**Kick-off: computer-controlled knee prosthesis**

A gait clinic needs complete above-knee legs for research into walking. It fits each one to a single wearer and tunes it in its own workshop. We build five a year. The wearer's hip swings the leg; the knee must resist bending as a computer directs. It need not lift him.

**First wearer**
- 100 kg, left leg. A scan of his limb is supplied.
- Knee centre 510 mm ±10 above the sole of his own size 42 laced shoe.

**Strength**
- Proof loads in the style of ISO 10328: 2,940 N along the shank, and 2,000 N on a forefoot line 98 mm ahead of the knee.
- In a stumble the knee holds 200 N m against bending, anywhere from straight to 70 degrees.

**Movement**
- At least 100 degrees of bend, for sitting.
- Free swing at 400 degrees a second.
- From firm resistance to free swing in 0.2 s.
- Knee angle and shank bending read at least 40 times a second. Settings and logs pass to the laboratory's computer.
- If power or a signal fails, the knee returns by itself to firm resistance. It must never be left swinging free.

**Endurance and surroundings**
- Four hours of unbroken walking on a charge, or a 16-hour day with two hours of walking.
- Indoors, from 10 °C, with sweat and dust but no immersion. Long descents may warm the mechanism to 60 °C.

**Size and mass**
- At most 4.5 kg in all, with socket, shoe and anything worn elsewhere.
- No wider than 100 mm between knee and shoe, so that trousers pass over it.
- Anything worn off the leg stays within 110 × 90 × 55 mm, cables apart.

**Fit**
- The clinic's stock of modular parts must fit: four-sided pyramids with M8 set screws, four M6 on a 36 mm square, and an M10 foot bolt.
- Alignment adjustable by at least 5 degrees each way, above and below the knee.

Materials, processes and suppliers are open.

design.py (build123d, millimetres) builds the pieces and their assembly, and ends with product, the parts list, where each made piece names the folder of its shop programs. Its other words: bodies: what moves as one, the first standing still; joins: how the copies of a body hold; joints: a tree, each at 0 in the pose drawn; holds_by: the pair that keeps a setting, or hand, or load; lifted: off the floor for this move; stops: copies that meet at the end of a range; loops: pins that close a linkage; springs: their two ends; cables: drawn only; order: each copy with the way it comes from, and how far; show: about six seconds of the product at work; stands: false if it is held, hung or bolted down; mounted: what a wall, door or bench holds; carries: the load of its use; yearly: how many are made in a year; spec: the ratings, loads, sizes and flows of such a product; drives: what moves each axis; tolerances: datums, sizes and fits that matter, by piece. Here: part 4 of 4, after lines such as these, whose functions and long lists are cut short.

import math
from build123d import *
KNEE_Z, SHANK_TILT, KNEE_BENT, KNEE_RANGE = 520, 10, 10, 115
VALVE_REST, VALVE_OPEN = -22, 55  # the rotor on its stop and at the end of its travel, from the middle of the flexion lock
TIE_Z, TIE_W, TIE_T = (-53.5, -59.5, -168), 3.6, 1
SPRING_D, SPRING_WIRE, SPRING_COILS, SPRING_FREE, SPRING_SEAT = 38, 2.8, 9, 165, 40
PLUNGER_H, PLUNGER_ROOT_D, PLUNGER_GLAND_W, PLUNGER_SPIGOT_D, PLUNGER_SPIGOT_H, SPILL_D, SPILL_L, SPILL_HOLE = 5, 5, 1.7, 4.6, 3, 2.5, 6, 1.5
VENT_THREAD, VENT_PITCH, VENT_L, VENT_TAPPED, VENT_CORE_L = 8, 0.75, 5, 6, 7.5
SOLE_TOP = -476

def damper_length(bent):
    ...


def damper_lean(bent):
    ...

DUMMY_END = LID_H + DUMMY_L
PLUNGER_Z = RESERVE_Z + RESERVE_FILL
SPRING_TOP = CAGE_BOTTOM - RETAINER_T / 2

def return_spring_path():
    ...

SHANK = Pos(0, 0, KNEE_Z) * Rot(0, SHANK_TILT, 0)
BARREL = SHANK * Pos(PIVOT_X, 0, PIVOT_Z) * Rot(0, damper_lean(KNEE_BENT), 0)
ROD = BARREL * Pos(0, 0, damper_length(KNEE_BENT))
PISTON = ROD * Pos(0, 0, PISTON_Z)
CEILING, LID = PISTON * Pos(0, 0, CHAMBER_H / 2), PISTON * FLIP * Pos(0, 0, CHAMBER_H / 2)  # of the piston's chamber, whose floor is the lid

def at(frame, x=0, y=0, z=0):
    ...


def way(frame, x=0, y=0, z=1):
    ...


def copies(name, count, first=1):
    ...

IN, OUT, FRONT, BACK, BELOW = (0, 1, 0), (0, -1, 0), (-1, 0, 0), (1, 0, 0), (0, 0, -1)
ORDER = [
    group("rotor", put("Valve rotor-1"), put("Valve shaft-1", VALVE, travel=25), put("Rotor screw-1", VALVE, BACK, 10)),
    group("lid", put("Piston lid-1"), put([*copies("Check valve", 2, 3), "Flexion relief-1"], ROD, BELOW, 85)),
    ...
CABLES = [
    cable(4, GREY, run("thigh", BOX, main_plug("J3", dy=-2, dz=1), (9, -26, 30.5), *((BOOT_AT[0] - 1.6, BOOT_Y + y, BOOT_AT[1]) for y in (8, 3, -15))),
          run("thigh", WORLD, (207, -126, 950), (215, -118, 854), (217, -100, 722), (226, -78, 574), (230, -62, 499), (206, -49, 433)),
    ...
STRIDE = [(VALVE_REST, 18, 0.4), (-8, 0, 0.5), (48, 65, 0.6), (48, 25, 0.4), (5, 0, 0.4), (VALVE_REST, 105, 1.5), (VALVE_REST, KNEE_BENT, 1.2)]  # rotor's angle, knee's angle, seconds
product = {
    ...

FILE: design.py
    "joins": [
        ["Needle bearing-1", "Outer side bar-1", "press"], ["Needle bearing-2", "Inner side bar-1", "press"], ["Eye bush-1", "Bearing housing-1", "press"],
        *[[bush, "Mount ring-1", "press"] for bush in copies("Pivot bush", 2)], *[[f"Rod guide-{k}", f"End cap-{k}", "press"] for k in (1, 2)],
        *[[dowel, "Frame base-1", "press"] for dowel in copies("Base dowel", 4)],
        *[[dowel, bar, "press"] for bar, first in (("Outer side bar-1", 1), ("Inner side bar-1", 3)) for dowel in copies("Base dowel", 2, first)],
        *[[dowel, "Stop bar-1", "press"] for dowel in (*copies("Stop dowel", 2), *copies("Holder dowel", 2))],
        *[[pin, "Servo bracket-1", "press"] for pin in (*copies("Rod cotter", 2), "Stop pin-1")], ["Stop pin-2", "Coupling-1", "press"],
        *[[valve, "Piston-1", "press"] for valve in (*copies("Check valve", 2), "Extension relief-1")],
        *[[valve, "Piston lid-1", "press"] for valve in (*copies("Check valve", 2, 3), "Flexion relief-1")],
        ["Piston lid-1", "Piston-1", "glue"],  # anaerobic compound locks this thread and seals it
        ["Reservoir relief-1", "Reservoir plunger-1", "glue"],  # too thin to press: the same compound seals it, and the oil holds it on its shoulder
        ["Socket anchor-1", "Socket-1", "glue"],  # bedded in sealant, so that no air comes in by the screw holes
        ["Battery-1", "Belt box-1", "glue"],  # thin tape that peels off keeps it from rattling in its bay
        ["Distal pad-1", "Socket anchor-1", "glue"], ["Suction valve-1", "Socket-1", "glue"], ["Ring magnet-1", "Magnet keeper-1", "glue"], ["Hall sensor-1", "Sensor holder-1", "glue"],
        ["Bumper-1", "Stop bar-1", "glue"], *[[gauge, "Load cell-1", "glue"] for gauge in copies("Strain gauge", 4)],
        ["Block grommet-1", "Connector block-1", "glue"], ["Lead grommet-1", "Load cell-1", "glue"], ["Lead grommet-2", "Belt box-1", "glue"],
        ["Cable boot-1", "Belt box-1", "snap"], *[[tie, "Outer side bar-1", "tie"] for tie in copies("Cable tie", len(TIE_Z))],
    ],
    "joints": [
        {"name": "knee", "type": "hinge", "on": "thigh", "moves": "shank", "at": at(SHANK), "axis": OUT, "range": [-KNEE_BENT, KNEE_RANGE - KNEE_BENT], "holds_by": "load", "lifted": True},
        {"name": "damper swing", "type": "hinge", "on": "shank", "moves": "cylinder", "at": at(BARREL), "axis": IN,
         "range": [round(end(map(damper_lean, range(KNEE_RANGE + 1))) - damper_lean(KNEE_BENT), 2) for end in (min, max)]},
        {"name": "damper stroke", "type": "slide", "on": "cylinder", "moves": "rod", "at": at(PISTON), "axis": way(ROD),
         "range": [round(damper_length(bent) - damper_length(KNEE_BENT), 2) for bent in (KNEE_RANGE, 0)]},
        {"name": "valve", "type": "hinge", "on": "rod", "moves": "rotor", "at": at(PISTON), "axis": way(ROD), "range": [0, VALVE_OPEN - VALVE_REST]},
    ],
    "loops": [{"between": ["rod", "thigh"], "at": at(ROD), "axis": IN}],
    "stops": [{"joint": "knee", "at": -KNEE_BENT, "between": ["Knee bracket-1", "Bumper-1"]}, {"joint": "knee", "at": KNEE_RANGE - KNEE_BENT, "between": ["Knee bracket-1", "Stop bar-1"]},
              {"joint": "valve", "at": 0, "between": copies("Stop pin", 2)}],
    "springs": [{"copy": "Extension spring-1", "from": ["cylinder", at(BARREL, z=SPRING_SEAT)], "to": ["rod", at(ROD, z=SPRING_TOP)]},
                {"copy": "Reservoir spring-1", "from": ["rod", at(LID, z=PLUNGER_Z + PLUNGER_H)], "to": ["rod", at(LID, z=DUMMY_END - VENT_L)]},
                {"copy": "Return spring-1", "from": ["rod", at(ROD, *return_spring_path()[0] @ 0)], "to": ["rotor", at(ROD, *return_spring_path()[-1] @ 1)]}],
    # The wearer's hip swings the leg and the damper brakes the knee; the controller moves the valve alone.
    "drives": [{"joint": "valve", "by": ["Servo case-1", "Servo output-1"], "rated": 0.12, "peak": 0.36, "speed": 500, "brake": False}],
    "cables": CABLES,
    # Before anodising, the bare frame is screwed together on a mandrel through both bearing seats, and the base's dowel holes are reamed through bar and base. Its pieces stay a set.
    # So do servo bracket and piston: before they are coated, the cotters' holes are reamed through both, with the rod held on its socket's floor.
    "tolerances": {"together": [*([bar, "Frame base"] for bar in ("Outer side bar", "Inner side bar")), ["Servo bracket", "Piston"]]},
    "order": ORDER,
    "show": [step for rotor, bent, seconds in STRIDE for step in ({"move": {"valve": rotor - VALVE_REST}, "seconds": 0.15}, {"move": {"knee": bent - KNEE_BENT}, "seconds": seconds})],
    "stands": False,
    "mounted": ["Socket-1", "Belt clip-1"],  # worn: suction holds the socket on the limb, and the clip hangs on the belt
    "carries": [{"on": ["Foot-1"], "newtons": 1000, "way": way(SHANK)}],
    # The lever shortens toward full flexion: the locked knee holds 226 N m up to 80 degrees and 102 N m at 105 degrees, and sinks about half a degree a second under 60 N m.
    # The hours are those of unbroken walking, at 0.23 A. In stance, standing and sitting the valve lies on its stop and the servo is off: 35 mA, so a charge lasts a 16 hour day with 2 of walking.
    "spec": {"grams": 3700, "volts": 7.4, "run_hours": 4,
             "loads": [{"on": "Foot-1", "newtons": 2940, "way": way(SHANK)}, {"on": "Foot-1", "newtons": 2000, "way": way(SHANK), "at": at(SHANK, -98, 0, SOLE_TOP)}, {"in": "Cylinder-1", "bar": 250}]},
}
